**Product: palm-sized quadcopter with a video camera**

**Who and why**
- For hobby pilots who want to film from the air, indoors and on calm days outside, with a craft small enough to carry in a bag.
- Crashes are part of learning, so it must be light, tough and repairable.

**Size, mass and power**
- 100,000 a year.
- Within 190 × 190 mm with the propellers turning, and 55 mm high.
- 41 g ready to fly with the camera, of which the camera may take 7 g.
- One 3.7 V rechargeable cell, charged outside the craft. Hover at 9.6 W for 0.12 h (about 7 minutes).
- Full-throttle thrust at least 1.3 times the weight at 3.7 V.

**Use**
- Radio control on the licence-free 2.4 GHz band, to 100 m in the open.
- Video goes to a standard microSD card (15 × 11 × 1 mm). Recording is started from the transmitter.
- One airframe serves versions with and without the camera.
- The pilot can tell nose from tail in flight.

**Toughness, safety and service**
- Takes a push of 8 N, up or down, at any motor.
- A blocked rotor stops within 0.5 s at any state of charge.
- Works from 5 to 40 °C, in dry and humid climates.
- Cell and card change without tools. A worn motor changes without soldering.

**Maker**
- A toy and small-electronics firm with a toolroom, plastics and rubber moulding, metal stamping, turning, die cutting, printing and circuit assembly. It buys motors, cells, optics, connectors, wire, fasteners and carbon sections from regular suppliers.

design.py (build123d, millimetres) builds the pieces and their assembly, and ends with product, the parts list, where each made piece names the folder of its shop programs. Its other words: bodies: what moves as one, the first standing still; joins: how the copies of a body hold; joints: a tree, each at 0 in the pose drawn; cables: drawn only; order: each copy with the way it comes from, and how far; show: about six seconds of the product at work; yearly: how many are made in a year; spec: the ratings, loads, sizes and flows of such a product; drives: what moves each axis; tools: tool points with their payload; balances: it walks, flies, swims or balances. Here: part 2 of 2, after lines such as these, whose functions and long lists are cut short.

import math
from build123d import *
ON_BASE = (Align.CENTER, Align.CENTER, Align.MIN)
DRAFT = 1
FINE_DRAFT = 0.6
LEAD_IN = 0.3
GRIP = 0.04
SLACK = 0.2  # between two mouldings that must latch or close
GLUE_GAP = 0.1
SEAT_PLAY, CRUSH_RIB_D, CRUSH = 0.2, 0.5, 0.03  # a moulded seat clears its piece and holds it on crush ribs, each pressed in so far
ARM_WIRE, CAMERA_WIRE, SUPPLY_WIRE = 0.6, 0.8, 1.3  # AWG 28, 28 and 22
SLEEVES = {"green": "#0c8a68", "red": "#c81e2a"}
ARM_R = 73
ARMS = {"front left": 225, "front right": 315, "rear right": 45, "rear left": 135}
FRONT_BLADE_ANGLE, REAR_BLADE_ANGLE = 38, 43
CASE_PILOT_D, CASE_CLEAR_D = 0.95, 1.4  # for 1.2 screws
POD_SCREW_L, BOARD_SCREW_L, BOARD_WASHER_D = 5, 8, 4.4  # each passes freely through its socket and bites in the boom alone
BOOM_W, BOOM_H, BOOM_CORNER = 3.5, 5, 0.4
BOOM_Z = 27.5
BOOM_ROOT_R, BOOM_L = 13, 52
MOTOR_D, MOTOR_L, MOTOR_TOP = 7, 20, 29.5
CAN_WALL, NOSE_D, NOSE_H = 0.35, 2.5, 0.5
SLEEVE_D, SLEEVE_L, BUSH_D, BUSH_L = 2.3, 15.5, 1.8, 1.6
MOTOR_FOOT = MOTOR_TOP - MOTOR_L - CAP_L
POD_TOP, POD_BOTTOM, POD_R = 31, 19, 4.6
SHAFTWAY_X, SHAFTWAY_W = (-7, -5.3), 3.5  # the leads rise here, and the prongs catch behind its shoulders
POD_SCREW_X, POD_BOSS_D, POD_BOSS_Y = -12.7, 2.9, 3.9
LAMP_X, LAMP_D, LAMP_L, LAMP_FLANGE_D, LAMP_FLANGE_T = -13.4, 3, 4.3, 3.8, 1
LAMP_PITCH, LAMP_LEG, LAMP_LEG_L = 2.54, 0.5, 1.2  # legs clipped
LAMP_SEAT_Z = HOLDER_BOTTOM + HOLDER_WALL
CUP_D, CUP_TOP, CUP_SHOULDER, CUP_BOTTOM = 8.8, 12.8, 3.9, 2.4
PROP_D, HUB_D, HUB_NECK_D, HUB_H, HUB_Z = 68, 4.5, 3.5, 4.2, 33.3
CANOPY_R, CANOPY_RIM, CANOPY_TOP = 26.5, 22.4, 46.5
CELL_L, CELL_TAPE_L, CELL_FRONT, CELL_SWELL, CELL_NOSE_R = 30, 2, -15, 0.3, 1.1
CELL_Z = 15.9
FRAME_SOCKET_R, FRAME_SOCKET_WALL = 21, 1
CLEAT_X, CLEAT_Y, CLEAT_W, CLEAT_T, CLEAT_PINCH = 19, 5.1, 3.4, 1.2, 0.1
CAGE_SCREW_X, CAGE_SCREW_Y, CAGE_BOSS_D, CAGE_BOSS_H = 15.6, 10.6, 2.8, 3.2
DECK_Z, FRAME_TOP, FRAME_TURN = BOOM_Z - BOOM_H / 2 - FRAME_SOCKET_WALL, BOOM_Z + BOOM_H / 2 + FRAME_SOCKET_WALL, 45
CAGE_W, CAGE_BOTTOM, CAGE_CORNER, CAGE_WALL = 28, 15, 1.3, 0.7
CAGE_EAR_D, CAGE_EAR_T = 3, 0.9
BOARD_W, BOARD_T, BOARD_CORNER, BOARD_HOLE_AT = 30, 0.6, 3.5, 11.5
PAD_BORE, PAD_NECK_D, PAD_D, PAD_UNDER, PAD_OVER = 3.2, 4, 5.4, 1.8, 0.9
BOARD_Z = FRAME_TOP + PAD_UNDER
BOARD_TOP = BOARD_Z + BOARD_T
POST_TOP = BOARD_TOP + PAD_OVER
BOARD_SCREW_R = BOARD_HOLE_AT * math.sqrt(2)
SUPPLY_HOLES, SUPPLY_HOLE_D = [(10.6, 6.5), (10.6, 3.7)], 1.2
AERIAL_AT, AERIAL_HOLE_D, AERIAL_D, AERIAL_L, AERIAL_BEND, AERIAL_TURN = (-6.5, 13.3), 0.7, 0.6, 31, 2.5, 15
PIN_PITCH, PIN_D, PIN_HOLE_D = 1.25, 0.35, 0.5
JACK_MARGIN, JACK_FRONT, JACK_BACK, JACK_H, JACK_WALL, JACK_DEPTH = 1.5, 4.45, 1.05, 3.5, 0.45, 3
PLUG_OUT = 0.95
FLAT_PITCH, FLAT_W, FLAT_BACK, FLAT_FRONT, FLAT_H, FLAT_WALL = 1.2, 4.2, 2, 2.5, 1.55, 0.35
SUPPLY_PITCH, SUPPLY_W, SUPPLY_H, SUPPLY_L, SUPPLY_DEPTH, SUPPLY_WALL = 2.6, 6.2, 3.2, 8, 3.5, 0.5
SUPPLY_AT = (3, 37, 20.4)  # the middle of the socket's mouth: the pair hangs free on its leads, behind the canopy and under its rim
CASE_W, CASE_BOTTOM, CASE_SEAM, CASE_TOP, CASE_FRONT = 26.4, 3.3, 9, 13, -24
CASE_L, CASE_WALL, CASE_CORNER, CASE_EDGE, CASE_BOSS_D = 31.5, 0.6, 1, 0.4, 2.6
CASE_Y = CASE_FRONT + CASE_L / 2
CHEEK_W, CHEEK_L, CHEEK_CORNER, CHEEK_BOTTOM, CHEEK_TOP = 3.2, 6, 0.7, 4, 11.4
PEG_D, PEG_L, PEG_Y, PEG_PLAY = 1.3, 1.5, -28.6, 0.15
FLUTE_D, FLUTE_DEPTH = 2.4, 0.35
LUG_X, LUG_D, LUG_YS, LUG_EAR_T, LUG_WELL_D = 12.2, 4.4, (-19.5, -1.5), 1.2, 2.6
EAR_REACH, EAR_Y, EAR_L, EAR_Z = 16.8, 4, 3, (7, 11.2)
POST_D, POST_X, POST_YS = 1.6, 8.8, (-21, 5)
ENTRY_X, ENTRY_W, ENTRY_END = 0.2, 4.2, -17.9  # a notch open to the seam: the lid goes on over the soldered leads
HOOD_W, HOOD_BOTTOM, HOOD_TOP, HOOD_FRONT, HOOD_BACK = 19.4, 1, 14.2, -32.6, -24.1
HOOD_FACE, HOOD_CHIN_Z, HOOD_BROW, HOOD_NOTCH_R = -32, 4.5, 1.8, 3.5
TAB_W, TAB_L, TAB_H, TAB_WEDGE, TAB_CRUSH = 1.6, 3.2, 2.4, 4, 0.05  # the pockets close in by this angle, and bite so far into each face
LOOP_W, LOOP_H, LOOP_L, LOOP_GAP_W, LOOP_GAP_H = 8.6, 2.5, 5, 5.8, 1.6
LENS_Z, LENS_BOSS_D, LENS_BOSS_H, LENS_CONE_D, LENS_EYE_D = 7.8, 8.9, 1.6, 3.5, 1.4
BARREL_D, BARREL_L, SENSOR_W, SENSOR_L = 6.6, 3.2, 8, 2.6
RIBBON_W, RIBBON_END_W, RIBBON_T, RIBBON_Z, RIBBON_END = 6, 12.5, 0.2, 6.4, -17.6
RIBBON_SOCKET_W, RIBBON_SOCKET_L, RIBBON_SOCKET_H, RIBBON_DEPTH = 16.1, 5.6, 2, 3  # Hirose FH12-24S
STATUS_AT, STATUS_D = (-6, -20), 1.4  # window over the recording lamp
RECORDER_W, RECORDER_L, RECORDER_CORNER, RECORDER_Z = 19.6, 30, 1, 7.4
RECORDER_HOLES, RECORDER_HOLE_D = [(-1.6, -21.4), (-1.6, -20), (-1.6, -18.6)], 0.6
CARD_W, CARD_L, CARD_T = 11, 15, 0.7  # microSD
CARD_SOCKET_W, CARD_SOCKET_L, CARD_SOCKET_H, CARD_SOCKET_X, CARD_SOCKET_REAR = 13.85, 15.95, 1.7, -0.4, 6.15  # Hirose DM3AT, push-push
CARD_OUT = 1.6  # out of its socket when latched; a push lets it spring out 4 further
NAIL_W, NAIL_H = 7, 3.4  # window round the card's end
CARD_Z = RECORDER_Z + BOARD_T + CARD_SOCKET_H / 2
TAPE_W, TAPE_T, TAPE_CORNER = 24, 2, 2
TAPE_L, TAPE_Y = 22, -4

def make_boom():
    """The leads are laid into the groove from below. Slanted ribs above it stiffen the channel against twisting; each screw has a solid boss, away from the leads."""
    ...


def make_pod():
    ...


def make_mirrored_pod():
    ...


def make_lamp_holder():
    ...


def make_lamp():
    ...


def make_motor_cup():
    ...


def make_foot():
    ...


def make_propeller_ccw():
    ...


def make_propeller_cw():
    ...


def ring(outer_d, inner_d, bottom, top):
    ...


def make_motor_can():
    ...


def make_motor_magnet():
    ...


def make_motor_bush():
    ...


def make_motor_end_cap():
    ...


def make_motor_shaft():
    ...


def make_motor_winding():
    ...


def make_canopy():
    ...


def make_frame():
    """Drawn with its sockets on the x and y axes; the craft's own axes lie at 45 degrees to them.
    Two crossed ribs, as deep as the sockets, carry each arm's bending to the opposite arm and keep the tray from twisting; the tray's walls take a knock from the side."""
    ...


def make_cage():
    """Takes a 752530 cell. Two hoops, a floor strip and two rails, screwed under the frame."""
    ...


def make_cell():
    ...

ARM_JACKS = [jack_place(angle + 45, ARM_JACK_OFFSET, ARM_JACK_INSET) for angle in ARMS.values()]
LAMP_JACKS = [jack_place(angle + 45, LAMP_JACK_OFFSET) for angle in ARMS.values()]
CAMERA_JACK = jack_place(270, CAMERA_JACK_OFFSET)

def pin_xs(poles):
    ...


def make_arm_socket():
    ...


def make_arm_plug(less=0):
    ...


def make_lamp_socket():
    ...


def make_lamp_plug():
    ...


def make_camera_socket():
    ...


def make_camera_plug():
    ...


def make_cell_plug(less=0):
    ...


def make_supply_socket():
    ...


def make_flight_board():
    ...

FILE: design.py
def make_board_pad():
    """The board floats in four of these and touches nothing else, so the frame's flexing and the motors' buzz stay off it."""
    with BuildPart() as pad:
        add(ring(PAD_D, PAD_BORE, -PAD_UNDER, BOARD_T + PAD_OVER))
        fillet(pad.edges().filter_by(GeomType.CIRCLE).group_by(SortBy.RADIUS)[-1], LEAD_IN)
        add(ring(PAD_D, PAD_NECK_D, 0, BOARD_T), mode=Mode.SUBTRACT)
    return pad.part


def make_aerial():
    rise = BOARD_T + 3
    with BuildPart() as aerial:  # a quarter wave at 2.4 GHz, laid forward over the board
        with BuildLine(Plane.YZ) as path:
            FilletPolyline((0, 0), (0, rise + AERIAL_BEND), (rise + AERIAL_BEND - AERIAL_L, rise + AERIAL_BEND), radius=AERIAL_BEND)
        with BuildSketch():
            Circle(AERIAL_D / 2)
        sweep(path=path.line)
    return aerial.part


def case_block(x, y, width, length, corner, end_z):
    """A drafted block from the case's seam to a height, with rounded corners and edges."""
    with BuildPart() as block:
        with BuildSketch(Plane.XY.offset(CASE_SEAM)):
            with Locations((x, y)):
                RectangleRounded(width, length, corner)
        extrude(amount=end_z - CASE_SEAM, taper=DRAFT)
        fillet(block.faces().sort_by(Axis.Z)[-1 if end_z > CASE_SEAM else 0].edges(), CASE_EDGE)
    return block.part


def tab_pockets(way):
    """Wedge-shaped pockets in the cheeks, with crush ribs on their floors: the case's screws clamp the hood's tabs in them."""
    more = 2 * (TAB_H / 2 * math.tan(math.radians(TAB_WEDGE)) - TAB_CRUSH)
    with BuildPart() as pockets:
        with BuildSketch(Plane.XY.offset(CASE_SEAM)):
            with Locations((0, HOOD_BACK - TAB_L / 2)):
                Rectangle(HOOD_W + 2 * TAB_W + more, TAB_L + more)
        extrude(amount=way * (TAB_H + SEAT_PLAY) / 2, taper=TAB_WEDGE)
        with BuildSketch(Plane.YZ):
            with Locations(*[(y, CASE_SEAM + way * ((TAB_H + CRUSH_RIB_D) / 2 - TAB_CRUSH)) for y in (HOOD_BACK - CRUSH_RIB_D, HOOD_BACK - TAB_L + CRUSH_RIB_D)]):
                Circle(CRUSH_RIB_D / 2)
        extrude(amount=HOOD_W, both=True, mode=Mode.SUBTRACT)
    return pockets.part


def card_window():
    """The microSD slot, widened in the middle for a fingernail."""
    with BuildPart() as window:
        with Locations((0, CASE_FRONT + CASE_L - CASE_WALL, CARD_Z)):
            Box(CARD_W + 0.6, 2 * CASE_WALL, CARD_T + 0.6)
            Box(NAIL_W, 2 * CASE_WALL, NAIL_H)
    return window.part


def lead_entry():
    with BuildPart() as notch:
        with BuildSketch(Plane.XY.offset(CASE_SEAM)):
            with Locations((ENTRY_X, ENTRY_END)):
                RectangleRounded(ENTRY_W, ENTRY_END - CASE_FRONT + 2, 1, align=(Align.CENTER, Align.MAX))
        extrude(amount=CASE_TOP - CASE_SEAM, taper=DRAFT)
    return notch.part


def case_half(outer_z, cheek_z, ear_z, lug_z, boss_d):
    """What both halves of the camera case share, drawn from the seam to the given heights."""
    way, seam = math.copysign(1, outer_z - CASE_SEAM), Plane.XY.offset(CASE_SEAM)
    lugs = [(side * LUG_X, y) for side in (1, -1) for y in LUG_YS]
    cheek_x = (HOOD_W + SLACK + CHEEK_W) / 2
    with BuildPart() as half:
        add(case_block(0, CASE_Y, CASE_W, CASE_L, CASE_CORNER, outer_z))
        for x in (cheek_x, -cheek_x):
            add(case_block(x, CASE_FRONT - CHEEK_L / 2 + CHEEK_CORNER, CHEEK_W, CHEEK_L + 2 * CHEEK_CORNER, CHEEK_CORNER, cheek_z))
        add(case_block((CASE_W / 2 + EAR_REACH) / 2 - CHEEK_CORNER, EAR_Y, EAR_REACH - CASE_W / 2 + 2 * CHEEK_CORNER, EAR_L, CHEEK_CORNER, ear_z))
        with BuildSketch(seam):
            with Locations(*lugs):
                Circle(LUG_D / 2 - 0.05)
        extrude(amount=lug_z - CASE_SEAM, taper=DRAFT)
        with BuildSketch(seam):
            with Locations((0, CASE_Y)):
                RectangleRounded(CASE_W - 2 * CASE_WALL, CASE_L - 2 * CASE_WALL, 0.3)
            with Locations(*lugs):
                Circle(boss_d / 2, mode=Mode.SUBTRACT)
            with Locations(*[(x, CASE_FRONT + FLUTE_DEPTH - FLUTE_D / 2) for x in (cheek_x, -cheek_x)]):  # the wall behind the cheeks
                Circle(FLUTE_D / 2 + CASE_WALL, mode=Mode.SUBTRACT)
        extrude(amount=outer_z - way * CASE_WALL - CASE_SEAM, taper=DRAFT, mode=Mode.SUBTRACT)
        board_face = RECORDER_Z + BOARD_T * (way > 0)
        with BuildSketch(Plane.XY.offset(board_face)):  # posts that clamp the recorder board
            with Locations(*[(side * POST_X, y) for side in (1, -1) for y in POST_YS]):
                Circle(POST_D / 2)
        extrude(amount=outer_z - way * CASE_WALL / 2 - board_face, taper=-DRAFT)
        add(tab_pockets(way), mode=Mode.SUBTRACT)
        add(card_window(), mode=Mode.SUBTRACT)
    return half.part, lugs, [(cheek_x, PEG_Y), (-cheek_x, PEG_Y)]


def make_camera_top():
    shell, lugs, pegs = case_half(CASE_TOP, CHEEK_TOP, EAR_Z[1], CASE_TOP - 0.2, CASE_BOSS_D)
    with BuildPart() as top:
        add(shell)
        with BuildSketch(Plane.XY.offset(CASE_SEAM)):
            with Locations(*lugs):
                Circle(CASE_PILOT_D / 2)
        extrude(amount=CASE_TOP - CASE_SEAM - 0.65, mode=Mode.SUBTRACT)
        with BuildSketch(Plane.XY.offset(CASE_SEAM)):
            with Locations(*pegs):
                Circle((PEG_D - PEG_PLAY) / 2)
        extrude(amount=-PEG_L, taper=3 * DRAFT)
        with BuildSketch(Plane.XY.offset(CHEEK_TOP)):
            with Locations(*[(x, CASE_FRONT + FLUTE_DEPTH - FLUTE_D / 2) for x, _ in pegs]):
                Circle(FLUTE_D / 2)
        extrude(amount=CASE_TOP - CHEEK_TOP, mode=Mode.SUBTRACT)
        add(lead_entry(), mode=Mode.SUBTRACT)  # the leads go in behind the loop
        with BuildSketch(Plane.XY.offset(CASE_TOP)):
            with Locations(STATUS_AT):
                Circle(STATUS_D / 2)
        extrude(amount=-CASE_WALL, taper=3 * DRAFT, mode=Mode.SUBTRACT)
    return top.part


def make_camera_bottom():
    shell, lugs, pegs = case_half(CASE_BOTTOM, CHEEK_BOTTOM, EAR_Z[0], CASE_SEAM - LUG_EAR_T, LUG_WELL_D + 2 * CASE_WALL)
    with BuildPart() as bottom:
        add(shell)
        with BuildSketch(Plane.XY.offset(CASE_SEAM - LUG_EAR_T)):  # wells for the screws, open to the side
            for x, y in lugs:
                with Locations((x + math.copysign(LUG_D / 2, x), y)):
                    SlotCenterToCenter(LUG_D, LUG_WELL_D)
        extrude(amount=CASE_BOTTOM + LUG_EAR_T - CASE_SEAM, taper=-DRAFT, mode=Mode.SUBTRACT)
        with BuildSketch(Plane.XY.offset(CASE_SEAM)):
            with Locations(*lugs):
                Circle(CASE_CLEAR_D / 2)
        extrude(amount=-LUG_EAR_T, mode=Mode.SUBTRACT)
        with BuildSketch(Plane.XY.offset(CASE_SEAM)):
            with Locations(*pegs):
                Circle(PEG_D / 2)
        extrude(amount=CHEEK_BOTTOM - CASE_SEAM, taper=-DRAFT, mode=Mode.SUBTRACT)
        with Locations((0, CASE_FRONT, RIBBON_Z - 0.4)):  # notch for the flat cable
            Box(RIBBON_W + 1, 4 * CASE_WALL, CASE_SEAM - RIBBON_Z + 0.4, align=ON_BASE, mode=Mode.SUBTRACT)
        with Locations((0, CASE_FRONT + CASE_WALL / 2 + 0.05, HOOD_BOTTOM + 0.3)):  # apron that closes the hood from behind
            Box(HOOD_W - 0.6, CASE_WALL, CASE_BOTTOM + CASE_EDGE - HOOD_BOTTOM, align=ON_BASE)
    return bottom.part


def make_lens_hood():
    back_y, mid_z, height = HOOD_BACK, (HOOD_TOP + HOOD_BOTTOM) / 2, HOOD_TOP - HOOD_BOTTOM
    back, lip, inner_w = Plane.XZ.offset(-back_y), HOOD_BOTTOM + CASE_WALL + 0.1, HOOD_W - 2 * CASE_WALL - 0.2
    with BuildPart() as hood:
        with BuildSketch(back):
            with Locations((0, mid_z)):
                RectangleRounded(HOOD_W, height, 0.6)
        extrude(amount=back_y - HOOD_FRONT, taper=FINE_DRAFT)
        with BuildSketch(Plane.YZ):  # rounded brow
            with BuildLine():
                Polyline((HOOD_FRONT + HOOD_BROW + 0.6, HOOD_TOP), (HOOD_FRONT, HOOD_TOP), (HOOD_FRONT, HOOD_TOP - HOOD_BROW - 0.6))
                RadiusArc((HOOD_FRONT, HOOD_TOP - HOOD_BROW - 0.6), (HOOD_FRONT + HOOD_BROW + 0.6, HOOD_TOP), HOOD_BROW + 1)
            make_face()
        extrude(amount=HOOD_W, both=True, mode=Mode.SUBTRACT)
        chin = HOOD_CHIN_Z - lip
        with BuildSketch(Plane.YZ):  # the face lies back between the side walls, and recedes under the lens
            Polygon((HOOD_FRONT, HOOD_TOP), (HOOD_FRONT, lip - 0.05), (HOOD_FACE + chin, lip), (HOOD_FACE + chin, lip + 0.4), (HOOD_FACE, HOOD_CHIN_Z), (HOOD_FACE, HOOD_TOP), align=None)
        extrude(amount=inner_w / 2, both=True, mode=Mode.SUBTRACT)
        with Locations((0, HOOD_FRONT - HOOD_NOTCH_R + 0.9, HOOD_BOTTOM)):  # finger notch in the lip
            Cylinder(HOOD_NOTCH_R, lip - HOOD_BOTTOM + 0.1, align=ON_BASE, mode=Mode.SUBTRACT)
        with BuildSketch(Plane.XZ.offset(-HOOD_FACE - 1.2)):
            with Locations((0, LENS_Z)):
                Circle(LENS_BOSS_D / 2)
        extrude(amount=LENS_BOSS_H + 1.2, taper=DRAFT)
        fillet(hood.faces().sort_by(Axis.Y)[0].edges(), 0.4)
        with BuildSketch(back):
            with Locations((0, HOOD_TOP + LOOP_H / 2 - 0.4)):
                Trapezoid(LOOP_W + 0.2, LOOP_H + 0.8, 82)
            fillet(vertices().group_by(Axis.Y)[-1], 0.8)
        extrude(amount=LOOP_L, taper=FINE_DRAFT)
        with BuildSketch(back):
            with Locations((0, HOOD_TOP + LOOP_GAP_H / 2 - 0.05)):
                Rectangle(LOOP_GAP_W, LOOP_GAP_H)
        extrude(amount=LOOP_L + 2, taper=-FINE_DRAFT, mode=Mode.SUBTRACT)
        with BuildSketch(back):  # tabs, clamped in the case's cheeks
            with Locations((0, CASE_SEAM)):
                Rectangle(HOOD_W + 2 * TAB_W, TAB_H)
        extrude(amount=TAB_L)
        add(hood_room(), mode=Mode.SUBTRACT)
        with Locations(Plane.XZ.offset(LENS_BOSS_H - HOOD_FACE)):
            with Locations((0, LENS_Z)):
                Cone(LENS_EYE_D / 2, LENS_CONE_D / 2, CASE_WALL, align=(Align.CENTER, Align.CENTER, Align.MAX), mode=Mode.SUBTRACT)
    return hood.part


def hood_room():
    """The hollow of the hood, and the seat for the lens barrel."""
    back_y, face, floor, roof = HOOD_BACK, HOOD_FACE + CASE_WALL, HOOD_BOTTOM + CASE_WALL + 0.1, HOOD_TOP - CASE_WALL - 0.1
    with BuildPart() as room:
        with BuildSketch(Plane.XZ.offset(-back_y)):
            with Locations((0, (floor + roof) / 2)):
                Rectangle(HOOD_W - 2 * CASE_WALL, roof - floor + 0.2)
        extrude(amount=back_y - face, taper=FINE_DRAFT)
        with BuildSketch(Plane.YZ):
            chin = HOOD_CHIN_Z - floor
            Polygon((back_y, 0), (back_y, HOOD_TOP), (face + HOOD_BROW, HOOD_TOP), (face, HOOD_TOP - HOOD_BROW - 0.6), (face, HOOD_CHIN_Z + 0.4), (face + chin, floor + 0.8), (face + chin, 0), align=None)
        extrude(amount=HOOD_W, both=True, mode=Mode.INTERSECT)
        with BuildSketch(Plane.XZ.offset(LENS_BOSS_H - CASE_WALL - HOOD_FACE)):
            with Locations((0, LENS_Z)):
                Circle((BARREL_D + GLUE_GAP) / 2)
        extrude(amount=-BARREL_L)
    return room.part


def make_lens_module():
    front = HOOD_FACE - LENS_BOSS_H + CASE_WALL
    rear = front + BARREL_L + SENSOR_L
    with BuildPart() as module:
        with BuildSketch(Plane.XZ.offset(-front)):
            with Locations((0, LENS_Z)):
                Circle(BARREL_D / 2)
        extrude(amount=-BARREL_L)
        chamfer(module.faces().sort_by(Axis.Y)[0].edges(), LEAD_IN)
        with Locations((0, front + 0.35, LENS_Z)):  # front lens
            Sphere(LENS_EYE_D / 2)
        with Locations((0, rear - SENSOR_L / 2, LENS_Z)):
            Box(SENSOR_W, SENSOR_L, SENSOR_W)
        with Locations((0, (rear + RIBBON_END) / 2, RIBBON_Z)):  # its flat cable, 24 ways at 0.5
            Box(RIBBON_W, RIBBON_END - rear, RIBBON_T)
        with Locations((0, RIBBON_END + (RIBBON_DEPTH - 1) / 2, RIBBON_Z)):
            Box(RIBBON_END_W, RIBBON_DEPTH + 1, RIBBON_T)
    return module.part


def make_ribbon_socket():
    with BuildPart() as socket:
        Box(RIBBON_SOCKET_W, RIBBON_SOCKET_L, RIBBON_SOCKET_H, align=(Align.CENTER, Align.MIN, Align.MAX))
        with Locations((0, RIBBON_DEPTH / 2, RIBBON_Z - RECORDER_Z)):
            Box(RIBBON_END_W - GRIP, RIBBON_DEPTH, RIBBON_T, mode=Mode.SUBTRACT)
    return socket.part


def make_recorder_board():
    with BuildPart() as board:
        with BuildSketch():
            RectangleRounded(RECORDER_W, RECORDER_L, RECORDER_CORNER)
            with Locations(*[(x, y - CASE_Y) for x, y in RECORDER_HOLES]):
                Circle(RECORDER_HOLE_D / 2, mode=Mode.SUBTRACT)
        extrude(amount=BOARD_T)
    return board.part


def make_memory_card():
    with BuildPart() as card:  # microSD, 15 x 11
        with BuildSketch():
            w, key = CARD_W / 2, 1.3
            Polygon((-w, 0), (-w, -CARD_L), (w - key, -CARD_L), (w - key, -CARD_L * 0.6), (w, key - CARD_L * 0.6), (w, 0), align=None)
            fillet(vertices().group_by(Axis.Y)[-1], 0.8)
        extrude(amount=CARD_T / 2, both=True)
    return card.part


def make_card_socket():
    with BuildPart() as socket:
        with Locations((CARD_SOCKET_X, 0, 0)):
            Box(CARD_SOCKET_W, CARD_SOCKET_L, CARD_SOCKET_H, align=(Align.CENTER, Align.MAX, Align.MIN))
        with Locations((0, CARD_OUT - CARD_L / 2, CARD_SOCKET_H / 2)):
            Box(CARD_W - GRIP, CARD_L, CARD_T, mode=Mode.SUBTRACT)
    return socket.part


def make_camera_tape():
    with BuildPart() as tape:
        with BuildSketch():
            RectangleRounded(TAPE_W, TAPE_L, TAPE_CORNER)
        extrude(amount=TAPE_T)
    return tape.part


def tapping_screw(d, length, blunt=False, washer_d=0):
    """Pan head, cross recess; the origin is under the head."""
    head_d, head_h = round(1.93 * d, 1), round(0.8 * d, 1)
    tip_r, point_l = (0.35 * d, 0.15 * d) if blunt else (0.1 * d, 0.8 * d)
    with BuildPart() as screw:
        with BuildSketch(Plane.XZ):
            Polygon((0, -length), (tip_r, -length), (d / 2, point_l - length), (d / 2, 0), (head_d / 2, 0), (head_d / 2, head_h), (0, head_h), align=None)
        revolve(axis=Axis.Z)
        fillet(screw.edges().filter_by(GeomType.CIRCLE).sort_by(Axis.Z)[-1], head_h / 2)
        if washer_d:
            Cylinder(washer_d / 2, head_h / 4, align=ON_BASE)
        with BuildSketch(Plane.XY.offset(head_h)):
            Rectangle(0.55 * head_d, 0.25 * d)
            Rectangle(0.25 * d, 0.55 * head_d)
        extrude(amount=-0.6 * head_h, mode=Mode.SUBTRACT)
    return screw.part


def make_pod_screw():
    return tapping_screw(1.4, POD_SCREW_L, blunt=True)


def make_board_screw():
    return tapping_screw(1.4, BOARD_SCREW_L, blunt=True, washer_d=BOARD_WASHER_D)


def make_case_screw():
    return tapping_screw(1.2, 4)


ARM_PLACES = [Rot(0, 0, angle) * Pos(ARM_R, 0, 0) for angle in ARMS.values()]
MIRRORED_ARM = 2  # the rear right pod has its screw on the other side
SUPPLY_PLACE = Pos(*SUPPLY_AT) * Rot(0, 0, 90)
SCREW_SIDES = [-1 if k == MIRRORED_ARM else 1 for k in range(len(ARMS))]

if __name__ == "__main__":
    pod, boom, holder, lamp, cup, foot = make_pod(), make_boom(), make_lamp_holder(), make_lamp(), make_motor_cup(), make_foot()
    can, magnet, bush, end_cap, shaft, winding = make_motor_can(), make_motor_magnet(), make_motor_bush(), make_motor_end_cap(), make_motor_shaft(), make_motor_winding()
    ccw, cw = make_propeller_ccw(), make_propeller_cw()
    pod_screw, board_screw, case_screw, pad, arm_socket, arm_plug = make_pod_screw(), make_board_screw(), make_case_screw(), make_board_pad(), make_arm_socket(), make_arm_plug()
    lamp_socket, lamp_plug = make_lamp_socket(), make_lamp_plug()
    motors = [place * Pos(0, 0, MOTOR_TOP) for place in ARM_PLACES]
    hubs = [Pos(place.position.X, place.position.Y, HUB_Z) for place in ARM_PLACES]
    corners = [Rot(0, 0, angle) * Pos(BOARD_SCREW_R, 0, 0) for angle in ARMS.values()]
    assembly = Compound(children=[
        Rot(0, 0, FRAME_TURN) * make_frame(),  # Frame-1
        Location() * make_cage(),  # Cage-1
        *[Pos(a * CAGE_SCREW_X, b * CAGE_SCREW_Y, DECK_Z - CAGE_EAR_T) * Rot(180, 0, 0) * case_screw for a in (1, -1) for b in (1, -1)],  # Cage screw
        Location() * make_canopy(),  # Canopy-1
        *[Rot(0, 0, angle) * Pos(BOOM_ROOT_R, 0, BOOM_Z) * boom for angle in ARMS.values()],  # Boom
        *[place * pod for k, place in enumerate(ARM_PLACES) if k != MIRRORED_ARM],  # Pod
        ARM_PLACES[MIRRORED_ARM] * make_mirrored_pod(),  # Mirrored pod-1

        *[place * Pos(POD_SCREW_X, side * POD_BOSS_Y, BOOM_Z) * Rot(-90 * side, 0, 0) * pod_screw for place, side in zip(ARM_PLACES, SCREW_SIDES)],  # Pod screw
        *[place * holder for place in ARM_PLACES],  # Lamp holder
        *[place * Pos(LAMP_X, 0, LAMP_SEAT_Z) * lamp for place in ARM_PLACES[:2]],  # Lamp
        *[place * Pos(LAMP_X, 0, LAMP_SEAT_Z) * lamp for place in ARM_PLACES[2:]],  # Red lamp
        *[place * cup for place in ARM_PLACES],  # Motor cup
        *[place * foot for place in ARM_PLACES],  # Foot
        *[place * can for place in motors],  # Motor can
        *[place * magnet for place in motors],  # Motor magnet
        *[place * Pos(0, 0, z) * bush for place in motors for z in (NOSE_H - BUSH_L, -SLEEVE_L)],  # Motor bush
        *[place * end_cap for place in motors],  # Motor end cap
        *[place * shaft for place in motors],  # Motor shaft
        *[place * winding for place in motors],  # Motor winding
        hubs[0] * Rot(0, 0, FRONT_BLADE_ANGLE) * ccw,  # Black propeller CCW-1
        hubs[1] * Rot(0, 0, -FRONT_BLADE_ANGLE) * cw,  # Black propeller CW-1
        hubs[2] * Rot(0, 0, REAR_BLADE_ANGLE) * ccw,  # Red propeller CCW-1
        hubs[3] * Rot(0, 0, -REAR_BLADE_ANGLE) * cw,  # Red propeller CW-1
        *[place * Pos(0, 0, BOARD_Z) * pad for place in corners],  # Board pad
        Pos(0, 0, BOARD_Z) * make_flight_board(),  # Flight board-1
        *[place * Pos(0, 0, POST_TOP) * board_screw for place in corners],  # Board screw
        Pos(*AERIAL_AT, BOARD_Z) * Rot(0, 0, AERIAL_TURN) * make_aerial(),  # Aerial-1
        *[place * arm_socket for place in ARM_JACKS],  # Arm socket
        *[place * arm_plug for place in ARM_JACKS],  # Arm plug
        *[place * lamp_socket for place in LAMP_JACKS],  # Lamp socket
        *[place * lamp_plug for place in LAMP_JACKS],  # Lamp plug
        CAMERA_JACK * make_camera_socket(),  # Camera socket-1
        CAMERA_JACK * make_camera_plug(),  # Camera plug-1
        SUPPLY_PLACE * make_supply_socket(),  # Supply socket-1
        SUPPLY_PLACE * make_cell_plug(),  # Cell plug-1
        Pos(0, CELL_FRONT, CELL_Z) * make_cell(),  # Cell-1
        Pos(0, TAPE_Y, CAGE_BOTTOM - TAPE_T) * make_camera_tape(),  # Camera tape-1
        Location() * make_camera_top(),  # Camera top-1
        Location() * make_camera_bottom(),  # Camera bottom-1
        Location() * make_lens_hood(),  # Lens hood-1
        Location() * make_lens_module(),  # Lens module-1
        Pos(0, CASE_Y, RECORDER_Z) * make_recorder_board(),  # Recorder board-1
        Pos(0, RIBBON_END, RECORDER_Z) * make_ribbon_socket(),  # Ribbon socket-1
        Pos(0, CARD_SOCKET_REAR, RECORDER_Z + BOARD_T) * make_card_socket(),  # Card socket-1
        Pos(0, CARD_SOCKET_REAR + CARD_OUT, CARD_Z) * make_memory_card(),  # Memory card-1
        *[Pos(side * LUG_X, y, CASE_SEAM - LUG_EAR_T) * Rot(180, 0, 0) * case_screw for side in (1, -1) for y in LUG_YS],  # Case screw
    ])


def lead(d, colour, corners):
    """A wire along straight runs between corners, each rounded to a little over three diameters."""
    corners = [Vector(c) for c in corners]
    ways = [(b - a).normalized() for a, b in zip(corners, corners[1:])]
    through = [(corners[0], ways[0])]
    for corner, before, after in zip(corners[1:], ways, ways[1:]):
        reach = 3.15 * d * math.tan(math.radians(before.get_angle(after)) / 2)
        through += [(corner - before * reach, before), (corner + after * reach, after)]
    through.append((corners[-1], ways[-1]))
    return {"d": d, "finish": f"{SLEEVES.get(colour, colour)} plastic", "through": [["airframe", [round(v, 3) for v in at], [round(v, 4) for v in way]] for at, way in through]}


def arm_leads(k):
    """The motor's two leads and the lamp's two: up through the pod's slit, along the boom's groove, out under its root and up to their plugs."""
    at = lambda place, *point: (place * Pos(*point)).position
    low = BOOM_Z - BOOM_H / 2 + ARM_WIRE / 2 + 0.05
    duct, shaftway, sag = -MOTOR_D / 2 - 0.55, SHAFTWAY_X[1] - 0.45, CANOPY_RIM + ARM_WIRE
    colours = ("blue", "red", "yellow", "green") if k % 2 else ("black", "white", "yellow", "green")
    leads = []
    for n, colour in enumerate(colours):
        side = 1 if n % 2 else -1
        y, leave = side * (ARM_WIRE / 2 + 0.01), FRAME_SOCKET_R - ARM_R + 0.9 + 0.75 * n
        if n < 2:
            z, jack_at, pin_x, mouth, height = low + ARM_WIRE + 0.02, ARM_JACKS[k], side * FLAT_PITCH / 2, FLAT_FRONT - FLAT_WALL, (FLAT_H + FLAT_WALL) / 2
            window = [(duct, y, CUP_TOP + 0.5), (shaftway, y, CUP_TOP + 3.2)] if colour == "red" else [(duct, y, POD_BOTTOM - 3.4), (shaftway, y, POD_BOTTOM - 0.8)]
            run = [(-0.2, y, MOTOR_FOOT), (-0.2, y, MOTOR_FOOT - 1.92), (duct, y, MOTOR_FOOT - 1.92), *window, (shaftway, y, z)]
        else:
            z, jack_at, pin_x, mouth, height = low, LAMP_JACKS[k], side * PIN_PITCH / 2, JACK_FRONT + PLUG_OUT, JACK_H / 2
            run = [(LAMP_X + side * LAMP_PITCH / 2, 0, LAMP_SEAT_Z + LAMP_FLANGE_T + LAMP_LEG_L), (LAMP_X + side * LAMP_PITCH / 2, y, z)]
        run += [(leave + 2.2, y, z), (leave, y, sag), (leave, 4.6, sag)]
        leads.append(lead(ARM_WIRE, colour, [*[at(ARM_PLACES[k], *p) for p in run], at(jack_at, pin_x, mouth + 2.6, height), at(jack_at, pin_x, mouth, height)]))
    return leads


def camera_leads():
    """From the plug, down past the right of the cell, inward behind the loop and into the recorder board."""
    drops = {"green": [(10.8, 24), (10.6, 13.9), (2.2, 13.8)], "red": [(9.6, 24), (9.6, 15), (2.6, 14.7)], "black": [(9.4, 23), (7.9, 19.2), (9, 14.6), (2.4, 14.4)]}
    holes = {"red": RECORDER_HOLES[0], "green": RECORDER_HOLES[1], "black": RECORDER_HOLES[2]}
    leads = []
    for pin_x, (colour, drop) in zip(pin_xs(3), drops.items()):
        x, y = holes[colour]
        start = [(CAMERA_JACK * Pos(pin_x, JACK_FRONT + PLUG_OUT + out, JACK_H / 2)).position for out in (0, 3.25)]
        leads.append(lead(CAMERA_WIRE, colour, [*start, *[(across, y, z) for across, z in drop], (x, y, CASE_TOP - 2), (x, y, RECORDER_Z + BOARD_T)]))
    return leads


def supply_leads():
    """From the board over its right edge, down through the cleat and back under the rim to the socket; and the cell's two leads to their plug."""
    x, y, z = SUPPLY_AT
    rear, tab_z, arch, leads = CELL_FRONT + CELL_L + CELL_TAPE_L, CELL_Z + 5.4, BOARD_TOP + 4.2, []
    for n, (colour, hole) in enumerate(zip(("red", "black"), SUPPLY_HOLES)):
        pole, down, tab_x = y + (n - 0.5) * SUPPLY_PITCH, CLEAT_X + n * (SUPPLY_WIRE + 0.05), -6 - n * SUPPLY_PITCH
        leads.append(lead(SUPPLY_WIRE, colour, [(*hole, BOARD_TOP), (*hole, arch), (down, CLEAT_Y + 1.2 - 2.4 * n, arch), (down, CLEAT_Y, DECK_Z + 4), (down, CLEAT_Y, z - 0.5), (down, pole, z), (x + SUPPLY_L, pole, z)]))
        leads.append(lead(SUPPLY_WIRE, colour, [(tab_x, rear, tab_z), (tab_x, rear + 3, tab_z), (tab_x - 4.5, pole, z), (x - SUPPLY_L, pole, z)]))
    return leads


UP, DOWN, REAR = [0, 0, 1], [0, 0, -1], [0, 1, 0]
NUMBERS = range(1, len(ARMS) + 1)
PODS = ["Pod-1", "Pod-2", "Mirrored pod-1", "Pod-3"]
LAMPS = ["Lamp-1", "Lamp-2", "Red lamp-1", "Red lamp-2"]
PROPELLERS = ["Black propeller CCW-1", "Black propeller CW-1", "Red propeller CCW-1", "Red propeller CW-1"]
ROTORS = [f"{name} rotor" for name in ARMS]
SPINS = [1, -1, 1, -1]


def heading(angle):
    return [round(math.cos(math.radians(angle)), 6), round(math.sin(math.radians(angle)), 6), 0]


def arm_steps(n, angle):
    """Motor and lamp come with their plugs on. Once the boom is screwed in, their leads are pressed into slit and groove from below, and the lamp holder closes the slit."""
    motor = [f"Motor {part}-{n}" for part in ("can", "magnet", "end cap", "shaft", "winding")] + [f"Motor bush-{2 * n - 1}", f"Motor bush-{2 * n}"]
    return [
        {"group": f"cup {n}", "steps": [{"put": [f"Motor cup-{n}"]}, {"put": [f"Foot-{n}"], "from": DOWN, "travel": 4}]},
        {"group": f"lamp {n}", "steps": [{"put": [f"Lamp holder-{n}"]}, {"put": [LAMPS[n - 1]], "from": UP, "travel": 10}]},
        {"group": f"arm {n}", "steps": [
            {"put": [PODS[n - 1]]},
            {"put": [f"Boom-{n}"], "from": heading(angle + 180), "travel": 12},
            {"put": [f"Pod screw-{n}"], "from": heading(angle + 90 * SCREW_SIDES[n - 1]), "travel": 7},
            {"put": motor, "from": DOWN, "travel": 36},
            {"put": [f"@cup {n}"], "from": DOWN, "travel": 12},
            {"put": [f"@lamp {n}"], "from": heading(angle + 180), "travel": 10}]},
        {"put": [f"@arm {n}"], "from": heading(angle), "travel": 14},
    ]


def own_thread(length):
    return [{"male": True, "d": 1.4, "pitch": -0.45, "from": [0, 0, 0], "to": [0, 0, -length]}]


MOTOR = "coreless motor 0720 with notched rear cap, long 1 mm shaft, 3.7 V, 1.15 A, 1.4 ohm, 35000 rpm unloaded"  # red and blue leads: clockwise; white and black: anticlockwise
SILVER, BLACK = "#d3d6db plastic", "#161616 plastic"
product = {
    "name": "Micro camera quadcopter",
    "yearly": 100000,
    "pieces": {
        "Frame": {"folder": "frame", "material": "PA6-GF30", "finish": BLACK},
        "Cage": {"folder": "cage", "material": "PA6", "finish": BLACK},
        "Canopy": {"folder": "canopy", "material": "PP", "finish": "gloss black plastic"},
        "Boom": {"folder": "boom", "material": "PA6-GF30", "finish": BLACK},
        "Pod": {"folder": "pod", "material": "PA6", "finish": SILVER},
        "Mirrored pod": {"folder": "mirrored_pod", "material": "PA6", "finish": SILVER},
        "Lamp holder": {"folder": "lamp_holder", "material": "PA6", "finish": SILVER},
        "Motor cup": {"folder": "motor_cup", "material": "PA6", "finish": SILVER},
        "Foot": {"folder": "foot", "material": "silicone", "finish": "black rubber"},
        "Black propeller CCW": {"folder": "propeller_ccw", "material": "PA6", "finish": "#2a2a2a plastic"},
        "Black propeller CW": {"folder": "propeller_cw", "material": "PA6", "finish": "#2a2a2a plastic"},
        "Red propeller CCW": {"folder": "propeller_ccw", "material": "PA6", "finish": "#f0402e plastic"},
        "Red propeller CW": {"folder": "propeller_cw", "material": "PA6", "finish": "#f0402e plastic"},
        "Flight board": {"folder": "flight_board", "material": "FR4"},
        "Camera top": {"folder": "camera_top", "material": "PA6", "finish": "#222222 plastic"},
        "Camera bottom": {"folder": "camera_bottom", "material": "PA6", "finish": "#222222 plastic"},
        "Lens hood": {"folder": "lens_hood", "material": "PA6", "finish": "#222222 plastic"},
        "Recorder board": {"folder": "recorder_board", "material": "FR4"},
        "Camera tape": {"folder": "camera_tape", "material": "foam", "finish": "#e4e4da plastic"},
        "Motor can": {"bought": MOTOR, "material": "steel, nickel plated", "finish": "nickel", "grams": 1.3},
        "Motor magnet": {"bought": MOTOR, "material": "neodymium", "finish": "steel", "grams": 1.2},
        "Motor bush": {"bought": MOTOR, "material": "sintered bronze", "finish": "bronze", "grams": 0.02},
        "Motor end cap": {"bought": MOTOR, "material": "PBT with metal brushes", "finish": "#cfc6ac plastic", "grams": 0.12},
        "Motor shaft": {"bought": MOTOR, "material": "stainless steel", "finish": "steel", "grams": 0.17},
        "Motor winding": {"bought": MOTOR, "material": "copper", "finish": "copper", "grams": 0.5},
        "Lamp": {"bought": "3 mm white LED lamp, clear lens, 20 mA", "material": "epoxy", "finish": "clear", "grams": 0.08},
        "Red lamp": {"bought": "3 mm red LED lamp, red lens, 20 mA", "material": "epoxy", "finish": "#f0402e plastic", "grams": 0.08},
        "Cell": {"bought": "lithium polymer pouch cell 752530, 3.7 V, 380 mAh, 25 C, with leads and protection board against short circuit, overcharge and deep discharge", "material": "foil pouch, lithium polymer", "finish": "silver foil", "grams": 9.5},
        "Cell plug": {"bought": "BT2.0 plug, 2 poles, 9 A, 15 A in bursts", "material": "PA66", "finish": "white plastic", "grams": 0.22},
        "Supply socket": {"bought": "BT2.0 in-line socket, 2 poles, 9 A, 15 A in bursts", "material": "PA66", "finish": "white plastic", "grams": 0.25},
        "Arm socket": {"bought": "Pico-EZmate 78171 socket, 2 poles, 1.2 pitch, 3 A", "material": "LCP", "finish": "black plastic", "grams": 0.04},
        "Arm plug": {"bought": "Pico-EZmate 78172 plug, 2 poles, 1.2 pitch, 3 A", "material": "PBT", "finish": "black plastic", "grams": 0.02},
        "Lamp socket": {"bought": "PicoBlade 53048 socket, 2 poles, 1.25 pitch", "material": "PA66", "finish": "white plastic", "grams": 0.07},
        "Lamp plug": {"bought": "PicoBlade 51021 plug, 2 poles, 1.25 pitch", "material": "PA66", "finish": "white plastic", "grams": 0.04},
        "Camera socket": {"bought": "PicoBlade 53048 socket, 3 poles, 1.25 pitch", "material": "PA66", "finish": "white plastic", "grams": 0.09},
        "Camera plug": {"bought": "PicoBlade 51021 plug, 3 poles, 1.25 pitch", "material": "PA66", "finish": "white plastic", "grams": 0.05},
        "Aerial": {"bought": "wire aerial 2.4 GHz, 31 mm", "material": "copper wire in pvc", "finish": "black plastic", "grams": 0.03},
        "Lens module": {"bought": "OV2640 camera module 8 x 8 with lens and 24-way flat cable", "material": "plastic, glass", "finish": "black plastic", "grams": 0.4},
        "Ribbon socket": {"bought": "flat cable connector Hirose FH12-24S-0.5SH", "material": "PA, phosphor bronze", "finish": "#d9d2b8 plastic", "grams": 0.2},
        "Card socket": {"bought": "microSD socket Hirose DM3AT, push-push", "material": "stainless steel, LCP", "finish": "steel", "grams": 0.45},
        "Memory card": {"bought": "microSD card 2 GB", "material": "epoxy", "finish": "black plastic", "grams": 0.25},
        "Board pad": {"bought": "flight-board damping grommet M3, for a 4 mm hole", "material": "silicone", "finish": "black rubber", "grams": 0.05},
        "Pod screw": {"bought": "thread-forming screw PB 1.4 x 5, pan head, blunt", "material": "steel, zinc plated", "finish": "zinc steel", "grams": 0.08, "threads": own_thread(POD_SCREW_L)},
        "Board screw": {"bought": "thread-forming screw PWB 1.4 x 8, washer head, blunt", "material": "steel, zinc plated", "finish": "zinc steel", "grams": 0.13, "threads": own_thread(BOARD_SCREW_L)},
        "Cage screw": {"bought": "TAPPING 1.2x4"},
        "Case screw": {"bought": "TAPPING 1.2x4"},
    },
    "bodies": {"airframe": ["Frame-1"], **{rotor: [f"Motor shaft-{n}", f"Motor winding-{n}", prop] for n, rotor, prop in zip(NUMBERS, ROTORS, PROPELLERS)}},
    "joins": [
        *[join for n, pod_name, prop in zip(NUMBERS, PODS, PROPELLERS) for join in (
            [f"Motor can-{n}", pod_name, "press"], [f"Motor cup-{n}", f"Motor can-{n}", "press"], [f"Foot-{n}", f"Motor cup-{n}", "snap"],
            [f"Motor cup-{n}", pod_name, "snap"], [f"Lamp holder-{n}", pod_name, "snap"], [LAMPS[n - 1], f"Lamp holder-{n}", "press"], [prop, f"Motor shaft-{n}", "press"],
            ["Canopy-1", f"Boom-{n}", "snap"], [f"Arm socket-{n}", "Flight board-1", "solder"], [f"Arm plug-{n}", f"Arm socket-{n}", "press"],
            [f"Lamp socket-{n}", "Flight board-1", "solder"], [f"Lamp plug-{n}", f"Lamp socket-{n}", "press"], [f"Board pad-{n}", "Flight board-1", "snap"])],
        ["Camera socket-1", "Flight board-1", "solder"], ["Camera plug-1", "Camera socket-1", "press"], ["Aerial-1", "Flight board-1", "solder"],
        ["Cell plug-1", "Supply socket-1", "press"], ["Cell-1", "Cage-1", "snap"],
        ["Camera tape-1", "Cage-1", "glue"], ["Camera top-1", "Camera tape-1", "glue"], ["Lens module-1", "Lens hood-1", "glue"],
        ["Lens hood-1", "Camera top-1", "press"], ["Lens hood-1", "Camera bottom-1", "press"],
        ["Ribbon socket-1", "Recorder board-1", "solder"], ["Lens module-1", "Ribbon socket-1", "press"],
        ["Card socket-1", "Recorder board-1", "solder"], ["Memory card-1", "Card socket-1", "press"],
    ],
    "joints": [{"name": rotor, "type": "hinge", "on": "airframe", "moves": rotor, "at": [place.position.X, place.position.Y, MOTOR_TOP], "axis": UP} for rotor, place in zip(ROTORS, ARM_PLACES)],
    # Direct drive, 1 mN m an ampere. Hover at 50 g: 12000 rpm, 0.8 mN m and 0.8 A each, at three quarters duty. Full throttle at 3.7 V, with a warm winding (1.64 ohm), 0.12 ohm in each
    # arm's leads, switch and shunt, and 0.055 in cell and plug: 14000 rpm, 1.13 A and 17 g of thrust each, 1.36 times the weight. Peak is the stall torque, at 2.3 A.
    "drives": [{"joint": rotor, "by": [f"Motor can-{n}", f"Motor shaft-{n}"], "rated": 0.001, "peak": 0.0023, "speed": 14000 * 6, "brake": False} for n, rotor in zip(NUMBERS, ROTORS)],
    "tools": [{"on": "Cage-1", "at": [0, TAPE_Y, CAGE_BOTTOM], "payload_kg": 0.007}],
    "balances": True,  # it flies
    # Rail VBAT: the cell, 3.7 V, 9.5 A at most (2.8 A in hover, 4.8 A at full throttle, 8.8 A with all four rotors held), by the 9 A BT2.0 pair and AWG 22 leads to J1.
    #   The cell's protection board is the fuse; the cell is charged outside the craft.
    #   Pulling that pair apart, behind the canopy, cuts everything; there is no switch or stop button. Gate pull-downs hold the motors off in reset.
    # Rail +3V0: regulator U4 from VBAT, 3.0 V, 40 mA: controller U1, six-axis sensor U2 and radio U3 with its aerial.
    # Motors, 1.13 A each, 2.3 A held (2.7 A on a full cell): low-side switches Q1 to Q4 with 2 A flyback diodes D1 to D4; 3 A plugs J2 to J5 and AWG 28 leads along the booms.
    #   U1 reads each motor's current on its shunt, R15 to R18, and VBAT on a divider. It stops all four when one draws over 0.43 A per volt of VBAT times throttle for 0.2 s. No brakes, no encoders.
    # Lamps, 8 mA each: switch Q5 and a resistor for each, 82 ohm for the white front pair and 220 ohm for the red rear pair; J8 to J11 and their leads along the booms.
    # Camera, 0.2 A from VBAT: J6, red plus, black ground, green trigger from U1. Its board makes 3.3, 2.8 and 1.2 V; the lens module hangs on its flat cable.
    "cables": [*[wire for k in range(len(ARMS)) for wire in arm_leads(k)], *camera_leads(), *supply_leads()],
    "order": [
        {"put": ["Frame-1"]},
        *[step for n, angle in zip(NUMBERS, ARMS.values()) for step in arm_steps(n, angle)],
        {"put": ["Cage-1"], "from": DOWN, "travel": 10},
        {"put": [f"Cage screw-{n}" for n in NUMBERS], "from": DOWN, "travel": 14},
        {"group": "board", "steps": [
            {"put": ["Flight board-1"]},
            {"put": [*[f"{part} socket-{n}" for part in ("Arm", "Lamp") for n in NUMBERS], "Camera socket-1"], "from": UP, "travel": 6},
            {"put": ["Aerial-1"], "from": UP, "travel": 8},
            {"put": [f"Board pad-{n}" for n in NUMBERS], "from": DOWN, "travel": 6}]},
        {"put": ["@board"], "from": UP, "travel": 10},
        {"put": [f"Board screw-{n}" for n in NUMBERS], "from": UP, "travel": 14},
        {"put": [f"Arm plug-{n}" for n in NUMBERS], "from": UP, "travel": 6},
        *[{"put": [f"Lamp plug-{n}"], "from": heading(angle + 45), "travel": 8} for n, angle in zip(NUMBERS, ARMS.values())],
        {"group": "eye", "steps": [{"put": ["Lens hood-1"]}, {"put": ["Lens module-1"], "from": REAR, "travel": 12}]},
        {"group": "recorder", "steps": [{"put": ["Recorder board-1"]}, {"put": ["Card socket-1"], "from": UP, "travel": 5},
                                        {"put": ["Ribbon socket-1"], "from": DOWN, "travel": 5}, {"put": ["@eye"], "from": heading(270), "travel": 12}]},
        {"group": "camera", "steps": [
            {"put": ["Camera bottom-1"]},
            {"put": ["@recorder"], "from": UP, "travel": 12},
            {"put": ["Camera top-1"], "from": UP, "travel": 12},
            {"put": [f"Case screw-{n}" for n in NUMBERS], "from": DOWN, "travel": 12},
            {"put": ["Memory card-1"], "from": REAR, "travel": 16},
            {"put": ["Camera tape-1"], "from": UP, "travel": 6}]},
        {"put": ["@camera"], "from": DOWN, "travel": 18},
        {"put": ["Camera plug-1"], "from": heading(270), "travel": 8},
        {"put": ["Canopy-1"], "from": UP, "travel": 22},
        {"put": PROPELLERS, "from": UP, "travel": 8},
        {"put": ["Cell-1"], "from": REAR, "travel": 46},
        {"put": ["Supply socket-1"], "from": REAR, "travel": 12},  # on the board's leads, it swings back behind the cell
        {"put": ["Cell plug-1"], "from": heading(180), "travel": 8},
    ],
    "show": [
        {"light": True, "seconds": 0.6},
        *[{"move": {rotor: 360 * spin * (first if spin > 0 else second) for rotor, spin in zip(ROTORS, SPINS)}, "seconds": seconds, "steady": True}
          for first, second, seconds in ((1, 1, 1.2), (6, 6, 2), (10, 8, 1.4), (11, 9, 1))],
    ],
    "spec": {"grams": 41, "volts": 3.7, "watts": 9.6, "run_hours": 0.12},
}
